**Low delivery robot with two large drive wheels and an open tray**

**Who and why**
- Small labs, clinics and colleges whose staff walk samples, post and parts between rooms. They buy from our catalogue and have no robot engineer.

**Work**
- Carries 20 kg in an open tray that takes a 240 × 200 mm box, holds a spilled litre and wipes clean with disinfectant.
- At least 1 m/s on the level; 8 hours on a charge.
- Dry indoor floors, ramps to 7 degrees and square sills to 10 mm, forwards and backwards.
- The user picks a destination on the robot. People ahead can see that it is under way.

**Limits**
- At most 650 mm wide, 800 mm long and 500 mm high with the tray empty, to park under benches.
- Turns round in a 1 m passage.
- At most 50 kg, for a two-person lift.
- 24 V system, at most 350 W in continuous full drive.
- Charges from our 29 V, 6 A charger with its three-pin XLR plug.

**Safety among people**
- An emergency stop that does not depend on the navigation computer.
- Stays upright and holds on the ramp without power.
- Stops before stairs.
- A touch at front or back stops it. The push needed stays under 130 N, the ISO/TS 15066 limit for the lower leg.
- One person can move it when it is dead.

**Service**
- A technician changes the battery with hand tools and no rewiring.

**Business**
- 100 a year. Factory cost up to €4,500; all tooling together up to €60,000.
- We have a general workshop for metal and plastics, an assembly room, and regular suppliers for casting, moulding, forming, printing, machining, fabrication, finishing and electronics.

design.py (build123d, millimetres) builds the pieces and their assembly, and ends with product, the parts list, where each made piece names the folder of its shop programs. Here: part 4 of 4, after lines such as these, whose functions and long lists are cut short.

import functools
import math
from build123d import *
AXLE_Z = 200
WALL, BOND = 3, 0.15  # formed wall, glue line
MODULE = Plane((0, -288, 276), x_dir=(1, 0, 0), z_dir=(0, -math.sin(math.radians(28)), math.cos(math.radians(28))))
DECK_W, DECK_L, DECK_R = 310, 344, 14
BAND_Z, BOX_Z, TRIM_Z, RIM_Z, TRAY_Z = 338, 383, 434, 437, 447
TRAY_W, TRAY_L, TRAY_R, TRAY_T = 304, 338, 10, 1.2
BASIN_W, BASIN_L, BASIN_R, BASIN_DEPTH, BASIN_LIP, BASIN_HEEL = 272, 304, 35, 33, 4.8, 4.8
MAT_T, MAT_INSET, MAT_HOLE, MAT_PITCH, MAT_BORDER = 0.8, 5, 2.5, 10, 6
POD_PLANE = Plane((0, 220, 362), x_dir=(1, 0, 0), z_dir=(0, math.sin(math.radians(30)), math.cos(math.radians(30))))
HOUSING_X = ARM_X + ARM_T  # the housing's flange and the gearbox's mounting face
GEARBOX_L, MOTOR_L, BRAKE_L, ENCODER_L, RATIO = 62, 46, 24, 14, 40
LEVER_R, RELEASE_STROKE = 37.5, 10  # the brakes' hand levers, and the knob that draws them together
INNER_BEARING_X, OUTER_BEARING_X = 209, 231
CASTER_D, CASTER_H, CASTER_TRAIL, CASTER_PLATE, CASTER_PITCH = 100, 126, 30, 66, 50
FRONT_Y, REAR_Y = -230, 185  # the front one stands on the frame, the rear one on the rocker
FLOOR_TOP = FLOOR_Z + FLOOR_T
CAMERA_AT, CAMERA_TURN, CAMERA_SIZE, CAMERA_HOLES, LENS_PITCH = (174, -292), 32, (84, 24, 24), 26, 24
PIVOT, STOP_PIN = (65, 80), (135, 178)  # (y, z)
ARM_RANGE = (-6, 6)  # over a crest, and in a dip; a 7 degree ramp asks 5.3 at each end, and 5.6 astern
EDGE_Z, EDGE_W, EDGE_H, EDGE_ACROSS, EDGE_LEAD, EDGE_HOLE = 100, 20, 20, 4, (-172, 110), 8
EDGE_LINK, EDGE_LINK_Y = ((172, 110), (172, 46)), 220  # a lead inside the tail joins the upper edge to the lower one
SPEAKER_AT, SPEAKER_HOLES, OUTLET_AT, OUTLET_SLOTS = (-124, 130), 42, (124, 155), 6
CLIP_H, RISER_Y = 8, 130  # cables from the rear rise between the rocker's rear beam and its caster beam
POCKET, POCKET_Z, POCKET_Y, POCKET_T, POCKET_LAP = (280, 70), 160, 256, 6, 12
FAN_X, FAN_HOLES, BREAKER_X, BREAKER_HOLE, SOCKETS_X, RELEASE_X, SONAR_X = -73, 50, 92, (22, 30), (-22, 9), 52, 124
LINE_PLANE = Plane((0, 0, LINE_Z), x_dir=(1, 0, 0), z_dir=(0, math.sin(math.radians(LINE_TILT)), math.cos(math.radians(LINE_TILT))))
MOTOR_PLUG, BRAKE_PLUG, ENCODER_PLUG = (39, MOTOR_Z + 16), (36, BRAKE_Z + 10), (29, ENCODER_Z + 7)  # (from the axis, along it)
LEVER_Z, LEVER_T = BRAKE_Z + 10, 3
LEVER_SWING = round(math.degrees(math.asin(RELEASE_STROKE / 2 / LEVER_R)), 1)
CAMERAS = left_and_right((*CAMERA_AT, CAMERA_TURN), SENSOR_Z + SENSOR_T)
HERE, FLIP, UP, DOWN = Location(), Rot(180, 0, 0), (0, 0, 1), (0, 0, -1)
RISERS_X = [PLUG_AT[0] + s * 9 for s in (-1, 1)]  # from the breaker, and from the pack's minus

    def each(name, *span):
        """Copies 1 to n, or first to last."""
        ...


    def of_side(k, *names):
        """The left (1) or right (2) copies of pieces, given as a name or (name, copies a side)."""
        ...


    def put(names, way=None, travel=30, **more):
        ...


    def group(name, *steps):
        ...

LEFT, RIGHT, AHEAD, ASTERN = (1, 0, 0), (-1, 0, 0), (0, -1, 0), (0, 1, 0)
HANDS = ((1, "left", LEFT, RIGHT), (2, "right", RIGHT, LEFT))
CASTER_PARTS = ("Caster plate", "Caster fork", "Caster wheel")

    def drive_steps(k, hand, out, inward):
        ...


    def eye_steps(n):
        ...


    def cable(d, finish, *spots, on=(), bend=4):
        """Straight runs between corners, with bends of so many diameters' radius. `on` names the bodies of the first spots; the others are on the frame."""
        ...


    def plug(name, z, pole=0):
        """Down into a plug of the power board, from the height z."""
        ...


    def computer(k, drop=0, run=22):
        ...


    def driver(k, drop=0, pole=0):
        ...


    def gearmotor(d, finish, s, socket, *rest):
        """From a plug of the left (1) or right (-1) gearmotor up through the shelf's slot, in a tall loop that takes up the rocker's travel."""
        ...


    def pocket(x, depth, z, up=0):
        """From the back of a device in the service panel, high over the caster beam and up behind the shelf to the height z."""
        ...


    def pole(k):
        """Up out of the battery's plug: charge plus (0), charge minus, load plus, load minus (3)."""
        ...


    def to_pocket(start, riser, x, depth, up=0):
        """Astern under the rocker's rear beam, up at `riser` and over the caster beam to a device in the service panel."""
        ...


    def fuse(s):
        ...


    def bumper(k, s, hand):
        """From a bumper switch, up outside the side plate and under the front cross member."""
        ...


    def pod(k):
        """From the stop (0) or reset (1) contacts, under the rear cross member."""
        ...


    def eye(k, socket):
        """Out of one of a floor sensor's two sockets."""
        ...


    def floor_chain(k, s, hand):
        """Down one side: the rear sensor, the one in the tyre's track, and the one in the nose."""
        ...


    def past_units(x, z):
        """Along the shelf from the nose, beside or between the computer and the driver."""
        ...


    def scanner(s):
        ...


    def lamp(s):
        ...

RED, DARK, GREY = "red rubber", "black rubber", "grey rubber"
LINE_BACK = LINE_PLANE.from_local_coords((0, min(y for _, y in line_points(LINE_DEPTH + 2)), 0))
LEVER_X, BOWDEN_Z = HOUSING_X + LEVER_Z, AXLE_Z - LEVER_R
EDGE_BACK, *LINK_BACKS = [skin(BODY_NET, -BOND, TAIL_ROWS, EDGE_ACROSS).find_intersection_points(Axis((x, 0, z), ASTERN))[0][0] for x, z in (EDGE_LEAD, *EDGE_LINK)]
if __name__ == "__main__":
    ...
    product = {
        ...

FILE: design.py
        "bodies": {
            "frame": ["Base pan-1"],
            "rocker": ["Caster beam-1", *each("Caster beam screw", 4), *of_side(2, "Caster well", "Caster plate", ("Caster screw", 4)), *[copy for k in (1, 2) for copy in of_side(
                k, "Rocker arm", "Arm beam", ("Beam dowel", 4), ("Beam screw", 4), "Arm bush", "Bearing housing", ("Housing screw", 4), ("Bearing outer ring", 2), "Circlip",
                "Gearbox case", "Motor stator", "Brake magnet", "Encoder case", ("Gearbox screw", 4))]],
            **{f"{hand} wheel": of_side(k, "Wheel shaft", ("Bearing inner ring", 2), "Bearing spacer", "V-ring", "Lock nut", "Key", ("Coupling hub", 2), ("Coupling screw", 2), "Coupling spider",
                                        "Gearbox output", "Wheel dish", "Wheel rim", "Tyre", "Wheel cover", "Hub cap", ("Wheel screw", 4), ("Cover screw", 3)) for k, hand, *_ in HANDS},
            **{f"{hand} rotor": of_side(k, "Motor rotor", "Brake disc", "Encoder disc") for k, hand, *_ in HANDS},
            "left lever": ["Brake lever-1"], "right lever": ["Brake lever-2"], "release knob": ["Release knob-1"],
            "front fork": ["Caster fork-1"], "front caster": ["Caster wheel-1"], "rear fork": ["Caster fork-2"], "rear caster": ["Caster wheel-2"],
        },
        "joins": [
            # Screws in metal go in with medium thread-locking compound.
            # The bearings' outer rings are a push fit: the outboard one lies between shoulder and circlip, the inboard one floats.
            *[[f"Bearing inner ring-{n}", f"Wheel shaft-{(n + 1) // 2}", "press"] for n in range(1, 5)],
            # The rim is butt welded into a hoop, and its shoulder is TIG welded to the dish's edge, in a jig that centres it on the pilot.
            *[[f"{a}-{k}", f"{b}-{k}", how] for k in (1, 2) for a, b, how in (("Circlip", "Bearing housing", "snap"), ("Wheel rim", "Wheel dish", "weld"), ("Tyre", "Wheel rim", "glue"),
                                                                             ("Hub cap", "Wheel cover", "snap"), ("Arm bush", "Rocker arm", "press"))],
            # V-rings and buffers hold by their own stretch; nuts and standoffs clinch into their sheet; inserts are melted in
            *[[f"V-ring-{k}", f"Wheel shaft-{k}", "press"] for k in (1, 2)], *[[f"Arm buffer-{k}", f"Arm pin-{2 * k}", "press"] for k in (1, 2)],
            *[[copy, host, "press"] for name, n, host in (("Pan nut", 4, "Base pan-1"), ("Strap nut", 4, "Battery strap-1"), ("Plug bracket nut", 2, "Plug bracket-1"),
                                                           ("Shelf nut", 8, "Shelf-1"), ("Standoff", 6, "Shelf-1")) for copy in each(name, n)],
            *[[f"Beam dowel-{n + 1}", f"Arm beam-{n // 2 % 2 + 1}", "press"] for n in range(8)],
            *[[f"Insert-{n}", host, "press"] for n, host in enumerate(2 * ["Left chin block-1"] + 2 * ["Right chin block-1"] + 2 * ["Left tail block-1"] + 2 * ["Right tail block-1"], 1)],
            *[[copy, host, "glue"] for names, host in ((each("Battery pad", 2), "Battery hatch-1"), (each("Cable clip", 2), "Cross member-2"), (each("Fender rib", 2), "Shell-1")) for copy in names],
            *[[f"Light barrier-{k}", f"Sensor bracket-{k}", "glue"] for k in (1, 2)],
            ["Grommet-1", "Shelf-1", "snap"], ["Main breaker-1", "Service panel-1", "snap"],
            *[[f"{name}-1", f"{host}-1", "glue"] for host, names in (
                ("Chin", ("Sensor window", "Light line", "Left chin block", "Right chin block")), ("Light line", ("Line tape", "Nose lip")),
                ("Sensor window", ("Left lamp", "Right lamp", "Left bezel", "Right bezel", "Left lamp strip", "Right lamp strip")), ("Tail", ("Service panel", "Left tail block", "Right tail block", "Safety edge", "Lower edge")),
                ("Shell", ("Front hanger", "Rear hanger", "Screen frame", "Deck seal")), ("Screen frame", ("Screen glass",)), ("Deck box", ("Deck band", "Deck trim")), ("Deck band", ("Band tape",))) for name in names],
            ["Tray mat-1", "Tray-1", "rests"],
        ],
        "joints": [
            {"name": "rocker", "type": "hinge", "on": "frame", "moves": "rocker", "at": [0, *PIVOT], "axis": LEFT, "range": ARM_RANGE},
            *[{"name": f"{hand} {part}", "type": "hinge", "on": "rocker", "moves": f"{hand} {part}", "at": [out[0] * x, 0, AXLE_Z], "axis": LEFT}
              for _, hand, out, _ in HANDS for part, x in (("wheel", OUTER_BEARING_X), ("rotor", HOUSING_X - GEARBOX_L))],
            *[{"name": f"{hand} lever", "type": "hinge", "on": "rocker", "moves": f"{hand} lever", "at": [out[0] * LEVER_X, 0, AXLE_Z], "axis": [0, out[0], 0], "range": [0, LEVER_SWING]}
              for _, hand, out, _ in HANDS],
            {"name": "brake release", "type": "slide", "on": "frame", "moves": "release knob", "at": [RELEASE_X, POCKET_Y, POCKET_Z], "axis": ASTERN, "range": [0, RELEASE_STROKE], "holds_by": "hand"},
            *[joint for end, y, host in (("front", FRONT_Y, "frame"), ("rear", REAR_Y, "rocker")) for joint in (
                {"name": f"{end} swivel", "type": "hinge", "on": host, "moves": f"{end} fork", "at": [0, y, CASTER_H - 8], "axis": UP},
                {"name": f"{end} caster", "type": "hinge", "on": f"{end} fork", "moves": f"{end} caster", "at": [0, y + CASTER_TRAIL, CASTER_D / 2], "axis": LEFT})],
        ],
        "stops": [*[{"joint": "rocker", "at": a, "between": ["Rocker arm-1", "Arm buffer-1"]} for a in ARM_RANGE],
                  *[{"joint": "brake release", "at": run, "between": ["Release knob-1", "Release sleeve-1"]} for run in (0, RELEASE_STROKE)]],
        "couples": [
            *[{"follows": f"{hand} rotor", "drive": f"{hand} wheel", "ratio": RATIO, "between": of_side(k, "Motor rotor", "Gearbox output"), "unit": True} for k, hand, *_ in HANDS],
            # The Bowden cable's sheath pushes the left lever and its wire pulls the right one, so both brakes open with no power, for as long as the ring is pulled.
            # A dead robot is towed by it; let go, the brakes' springs close them again.
            {"follows": "left lever", "drive": "brake release", "ratio": LEVER_SWING / RELEASE_STROKE, "cable": True},
            {"follows": "right lever", "drive": "left lever", "ratio": 1, "cable": True},
        ],
        # 0.4 N m x 40 x 0.9 gives 14 N m; the driver's 11 A limit gives 20; 344 degrees a second is 1.2 m/s.
        # Both brakes give 160 N, which the tyres grip at a friction of 0.43; they hold on the ramp down to 0.21 nose down, 0.23 nose up, and 0.26 after backing down it.
        # Laden, all four wheels stay down under that force. Empty, the rear caster lifts above 2.4 m/s2, so the driver brakes at 2.2 and the spring brakes act at speed only in an emergency.
        "drives": [{"joint": f"{hand} wheel", "by": of_side(k, "Motor stator", "Motor rotor"), "rated": 14, "peak": 20, "speed": 344, "brake": True} for k, hand, *_ in HANDS],
        "rolls": {"along": AHEAD, "wheels": [["left wheel", "Tyre-1"], ["right wheel", "Tyre-2"], ["front caster", "Caster wheel-1"], ["rear caster", "Caster wheel-2"]]},
        "tools": [{"on": "Tray-1", "at": [0, 0, TRAY_Z + TRAY_T - BASIN_DEPTH + MAT_T], "payload_kg": 20}],
        "carries": [{"on": ["Tray-1"], "newtons": 200}],
        # Rails
        #   24 V battery, 40 A: main breaker 25 A, then power board J1; 4 mm2 cores.
        #   Charging, 6 A: the socket feeds the pack's own charge port through an 8 A fuse beside the battery's plug; 1.5 mm2 cores.
        #   24 V drives, 15 A rated and 22 A peak: fuse F1 30 A, relays K1 and K2 (30 A) in series, J2 to the motor driver; 4 mm2 cores. R1 across K2 charges the driver first.
        #   24 V logic, fuse F2 5 A ahead of F1: the driver's logic (F3, J16), 12 V 2 A (U1) for the computer and 5 V 2 A (U2) for its sensor ports, by J3,
        #   and for the supervisor and the floor sensors; 12 V 2 A (U3) for relay coils, lights and fan.
        # Loads
        #   Motors: one 15 A channel of the driver each, limited to 11 A, by a 6 mm cable; encoders: the driver's encoder inputs, by a shielded cable. The computer commands the driver by CAN.
        #   Brakes: J6 and J7, 0.2 A each, fed from behind both relays through F4 and a contact of each latch relay, and switched by Q4 once the driver reports holding torque (J16).
        #   After 0.3 s Q4 chops their supply to half the voltage: 2.5 W for both, not 10.
        #   Stop button: J5. Each contact feeds one self-holding latch relay (K3, K4) and through it one drive relay's coil; only the reset button (J14) latches them again.
        #   Supervisor U4, with watchdog U5: switches K1 (Q1) and K2 (Q3) singly, and reads the rail behind each, so it finds a welded contact before each start.
        #   Without the computer it stops the robot for the floor sensors (J18 to J20), the scanner's field (J17), the rear sonars (J22, J23), the chin's switches (J24, J25),
        #   the safety edges (J26), a charger's plug (J15), the pulled release ring (J8), or a lost heartbeat (J4). After a touch it allows only the way back.
        #   It sets the driver's speed limit by two lines of J16: 1.2 m/s ahead while the far sensors see floor, 0.6 where its tilt sensor (U7) reads over 3 degrees, else 0.25;
        #   0.3 astern, and at the nose in a turn on the spot. For such a turn it also switches the scanner's field from 0.7 m ahead of the nose to 0.085 (J17). It counts both encoders (J16), and drops relays and brakes if a wheel runs too fast or the wrong way.
        #   Scanner and display: one sensor port each, 1 A in all. Cameras, speaker and service socket: the computer's own ports, 22 W with the computer.
        #   Light line (J9) and lamps (J10, J11): switched by Q2; deck band (J12): data from J4; fan: J13, blowing filtered air in, which leaves by the slots in the pan.
        "cables": [
            cable(4.2, RED, *to_pocket(pole(2), BREAKER_X + 7, BREAKER_X + 7, 30, up=8)), cable(4.2, RED, *pocket(RISERS_X[0], 30, 334, up=8), *plug("battery", 334, -1)),
            cable(4.2, DARK, *pole(3), (RISERS_X[1], RISER_Y, pole(3)[1][2]), (RISERS_X[1], RISER_Y, 334), *plug("battery", 334, 1)),
            cable(2.6, RED, *pole(0), *fuse(1)[::-1]),
            *[cable(2.6, finish, *to_pocket(start, riser, SOCKETS_X[0] + 4 * s, 24)) for finish, start, riser, s in ((RED, fuse(-1), 66, -1), (DARK, pole(1), 76, 1))],
            cable(3, GREY, *pocket(SOCKETS_X[0] - 3, 24, 300, up=6), *plug("charge", 300)),
            *[cable(4.2, finish, *plug("driver", 306, pole)[::-1], *driver(4, 306, pole)) for finish, pole in ((RED, -1), (DARK, 1))],
            cable(3, GREY, *plug("driver logic", 300)[::-1], (14, 14, 300), *driver(1, 300)),
            gearmotor(6, DARK, 1, MOTOR_PLUG, *driver(6, 332)), gearmotor(6, DARK, -1, MOTOR_PLUG, *driver(3, 346)),
            gearmotor(4.5, GREY, 1, ENCODER_PLUG, *driver(5, 320)), gearmotor(4.5, GREY, -1, ENCODER_PLUG, *driver(2, 328)),
            gearmotor(3, DARK, 1, BRAKE_PLUG, (32, 48, 308), *plug("left brake", 308)), gearmotor(3, DARK, -1, BRAKE_PLUG, *plug("right brake", 314)),
            cable(4, GREY, *computer(6, run=19)[::-1], *driver(0)),
            cable(5, DARK, *plug("computer", 314)[::-1], *computer(2, 314)), cable(4, GREY, *plug("control", 306)[::-1], *computer(3, 306)),
            cable(5, DARK, *pod(0), *plug("stop", 306)), cable(4, DARK, *pod(1), *plug("reset", 306)),
            cable(4, DARK, (LEVER_X + LEVER_T / 2, 0, BOWDEN_Z), (110, 0, BOWDEN_Z), (110, 90, BOWDEN_Z), (RELEASE_X, REAR_Y - 10, POCKET_Z), (RELEASE_X, POCKET_Y - 36, POCKET_Z),
                  on=["left lever", "rocker", "rocker", "frame", "release knob"], bend=10),
            cable(1.5, "steel", (-LEVER_X + LEVER_T / 2, 0, BOWDEN_Z), (LEVER_X - LEVER_T / 2, 0, BOWDEN_Z), on=["right lever", "left lever"]),
            cable(3, GREY, *pocket(RELEASE_X, 36, 320, up=7), *plug("release", 320)),
            cable(3, DARK, *[(FAN_X, y, POCKET_Z + z) for y, z in ((POCKET_Y - 14, 30), (POCKET_Y - 14, 55), (RISER_Y, 55), (RISER_Y, 142))], *plug("fan", 302)),
            cable(4, GREY, *pocket(SOCKETS_X[1], 24, 328), *computer(5, 328)),
            cable(3, GREY, *pocket(SONAR_X, 28, 354), *plug("left sonar", 354)), cable(3, GREY, *pocket(-SONAR_X, 28, 334), *plug("right sonar", 334)),
            bumper(0, 1, "left"), bumper(1, -1, "right"),
            cable(3, DARK, EDGE_BACK, *[(EDGE_LEAD[0], y, z) for y, z in ((205, EDGE_LEAD[1]), (205, 284), (96, 284), (62, 324))], *plug("edge", 324)),
            cable(3, DARK, LINK_BACKS[0], *[(x, EDGE_LINK_Y, z) for x, z in EDGE_LINK], LINK_BACKS[1]),
            cable(3, DARK, *[(SPEAKER_AT[0] - 7, RISER_Y, z) for z in (FLOOR_TOP + 22, 308)], *computer(0, 308)),
            *[cable(4, GREY, *[place * Pos(0, 0, CAMERA_SIZE[2] + z) for z in (8, 43)], *computer(k, run=40)) for place, k in zip(CAMERAS, (10, 7))],
            cable(4, GREY, *scanner(-1), *computer(8, run=45)), cable(3, GREY, *scanner(1), *past_units(128, 288), *plug("field", 288)),
            # The display's lead comes over the front cross member to a socket under the deck opening; its loop lets the shell be lifted off before it is pulled.
            cable(5, DARK, *[MODULE.from_local_coords((-30, y, -6)) for y in (28, 50)], *[(x, y, 325) for x, y in ((-108, -200), (-108, -125), (-30, -125), (-30, -82), (-98, -82))], *computer(1, 325)),
            *floor_chain(0, 1, "left"), *floor_chain(1, -1, "right"),
            cable(3, GREY, *eye(4, 1), *past_units(138, 280), *plug("ahead", 288)), cable(3, GREY, *eye(4, -1), *eye(5, 1)[::-1]),
            cable(3, DARK, LINE_BACK, LINE_BACK + (0, 30, 0), *past_units(0, 288), *plug("line", 288)),
            cable(3, DARK, *lamp(1), *plug("left lamp", 292)), cable(3, DARK, *lamp(-1), *plug("right lamp", 288)),
            cable(3, DARK, *[(x - DECK_W / 2, -70, BOX_Z - 14) for x in (WALL + 2, 45)], *plug("band", BOX_Z - 14)),
        ],
        "order": [
            *drive_steps(*HANDS[0]), *drive_steps(*HANDS[1]), *[eye_steps(n) for n in range(1, 5)],
            *[group(f"{end} beam", put(f"Arm beam-{k}"), put(of_side(k, ("Beam dowel", 2)), LEFT, 15), put(of_side(k + 2, ("Beam dowel", 2)), RIGHT, 15)) for k, end in ((1, "front"), (2, "rear"))],
            group("arm", put("@left cheek"), put("@front beam", RIGHT, 20), put("@rear beam", RIGHT, 20), put(each("Beam screw", 4), LEFT), put("@right cheek", RIGHT, 20), put(each("Beam screw", 5, 8), RIGHT),
                  put("Caster beam-1", DOWN), put(each("Caster beam screw", 4), DOWN)),
            group("sensors", put("Sensor plate-1"), put(["Laser scanner-1", *each("Depth camera", 2)], UP), put(each("Sensor screw", 4), UP, 50), put(each("Sensor screw", 5, 8), DOWN),
                  put("@eye 1", UP), put("@eye 2", UP), put(each("Bracket screw", 4), UP, 60)),
            group("front bridge", put("Bridge-1"), put(each("Sensor post", 4), DOWN), put("@sensors", DOWN, 80), put(each("Sensor plate screw", 4), DOWN)),
            group("plug", put("Plug bracket-1"), put(each("Plug bracket nut", 2), UP, 60), put("Battery plug-1", DOWN, 60), put(each("Plug screw", 2), DOWN, 50),
                  put("Charge fuse-1", DOWN, 80), put("Fuse nut-1", UP)),
            *[group(f"{end} posts", put(f"Cross member-{k}"), put([f"Deck post-{k}", f"Deck post-{k + 2}"], UP), put([f"Post screw-{k}", f"Post screw-{k + 2}"], DOWN, 40), *more)
              for k, end, more in ((1, "front", []), (2, "rear", [put(each("Cable clip", 2), AHEAD)]))],
            group("shelf", put("Shelf-1"), put(each("Shelf nut", 8), DOWN, 10), put(each("Standoff", 6), DOWN, 15), put("Grommet-1", UP, 15),
                  put("Power board-1", UP), put(each("Board screw", 6), UP), put(["Computer-1", "Motor driver-1"], UP), put(each("Unit screw", 8), UP, 60)),
            group("chin", put("Chin-1"), put("Sensor window-1", ASTERN, 200), put(["Left bezel-1", "Right bezel-1"], AHEAD, 150), put(["Left lamp-1", "Right lamp-1"], AHEAD, 150),
                  put(["Left lamp strip-1", "Right lamp strip-1"], ASTERN, 200), put(["Left chin block-1", "Right chin block-1"], ASTERN, 200), put(each("Insert", 4), DOWN), put(each("Chin mount", 4), DOWN, 45),
                  put("Light line-1", UP), put("Line tape-1", tuple(LINE_PLANE.z_dir)), put("Nose lip-1", UP)),
            group("tail", put("Tail-1"), put(["Service panel-1", "Left tail block-1", "Right tail block-1"], AHEAD, 150), put(each("Insert", 5, 8), DOWN), put(["Safety edge-1", "Lower edge-1"], ASTERN, 90),
                  put("Fan-1", AHEAD), put("Fan guard-1", AHEAD), put(each("Fan screw", 4), AHEAD), put("Fan filter-1", ASTERN, 40), put(["Release sleeve-1", "Release knob-1"], ASTERN, 70),
                  put(["Main breaker-1", "Charge socket-1", "Service socket-1", *each("Rear sonar", 2)], ASTERN, 70), put(each("Socket screw", 4), ASTERN, 50), put(each("Ring nut", 3), AHEAD, 40)),
            group("shell", put("Shell-1"), put("Deck seal-1", DOWN, 250), put(each("Fender rib", 2), DOWN, 260), put(["Front hanger-1", "Rear hanger-1"], DOWN, 230),
                  put(["Stop button-1", "Reset button-1"], tuple(POD_PLANE.z_dir)), put(["Stop contacts-1", "Reset contacts-1"], path=[tuple(POD_PLANE.z_dir * -11.5), (0, 0, -190)]),
                  put("Screen frame-1", DOWN, 170), put("Screen glass-1", UP), put("Display module-1", path=[tuple(MODULE.z_dir * -20), (0, 0, -140)]), put(each("Display screw", 4), tuple(-MODULE.z_dir), 20)),
            group("deck", put("Deck box-1"), put("Deck band-1", DOWN), put("Band tape-1", DOWN, 50), put("Deck trim-1", UP)),
            group("strap", put("Battery strap-1"), put(each("Strap nut", 4), UP, 120)),
            group("battery", put("Battery hatch-1"), put(each("Battery pad", 2), UP), put("Battery-1", UP), put("@strap", UP, 120), put(each("Strap screw", 4), DOWN, 20)),
            put("Base pan-1"), put(each("Pan nut", 2), RIGHT, 10), put(each("Pan nut", 3, 4), LEFT, 10), put(["Speaker-1", *each("Drop sensor", 4)], UP), put(each("Pan screw", 12), UP),
            put("@eye 3", UP), put("@eye 4", UP), put(each("Bracket screw", 5, 8), UP, 60), put(each("Bumper switch", 2), UP), put(each("Switch screw", 4), UP),
            put("@plug", UP, 60), put(each("Plug bracket screw", 2), DOWN, 20), put(each("Side plate", 2), UP, 60), put(each("Floor screw", 8), DOWN, 20),
            put("@arm", UP, 270),
            *[step for k, hand, out, _ in HANDS for step in (put(f"Arm pin-{2 * k - 1}", path=[(32 * out[0], 0, 0), (0, 0, 40)]), put(f"@{hand} stop", out, 40), put(of_side(k, ("Pin screw", 4)), out),
                                                             put(f"@{hand} drive", out, 215), put(of_side(k, ("Housing screw", 4)), out, 115))],
            put("@front bridge", AHEAD, 160), put(each("Frame screw", 4), UP, 40),
            put(each("Shelf bar", 2), UP, 80), put(each("Bar screw", 8), UP, 90), put("@shelf", UP, 70), put(each("Shelf screw", 4), UP, 60),
            put("@front posts", UP, 80), put("@rear posts", UP, 80), put(each("Bar screw", 9, 16), UP, 40),
            put(each("Caster well", 2), DOWN, 100), *[put(of_side(k, *CASTER_PARTS), DOWN, 100) for k in (1, 2)], put(each("Caster screw", 8), DOWN, 140),
            put("@battery", DOWN, 110), put(each("Hatch screw", 6), DOWN, 25),
            put("@chin", path=[(0, 0, 4), (0, -200, 0)]), put(each("Mount screw", 4), DOWN, 25), put("@tail", ASTERN, 150), put(each("Skirt screw", 4), DOWN, 25),
            put("@shell", UP, 290), put(each("Hanger screw", 8), UP, 130),
            *[step for k, _, out, _ in HANDS for step in (put(f"Wheel liner-{k}", out, 80), put(of_side(k, ("Liner screw", 2), ("Rib screw", 2)), out))],
            put("@deck", UP, 120), put("Deck rim-1", UP), put("Tray-1", UP, 40), put(each("Tray screw", 4), UP), put("Tray mat-1", UP, 40),
            *[step for k, hand, out, _ in HANDS for step in (put(f"@{hand} wheel", out, 70), put(of_side(k, ("Wheel screw", 4)), out), put(f"Hub cap-{k}", out))],
        ],
        "show": [
            {"light": True, "seconds": 0.5},
            {"move": {"roll": 900}, "seconds": 2.5},
            {"move": {"front swivel": 180, "rear swivel": 180}, "seconds": 0.7},
            {"move": {"roll": 0}, "seconds": 3},
        ],
        "spec": {"grams": 45000, "size": [574, 698, 450], "volts": 24, "watts": 350, "run_hours": 8},
    }
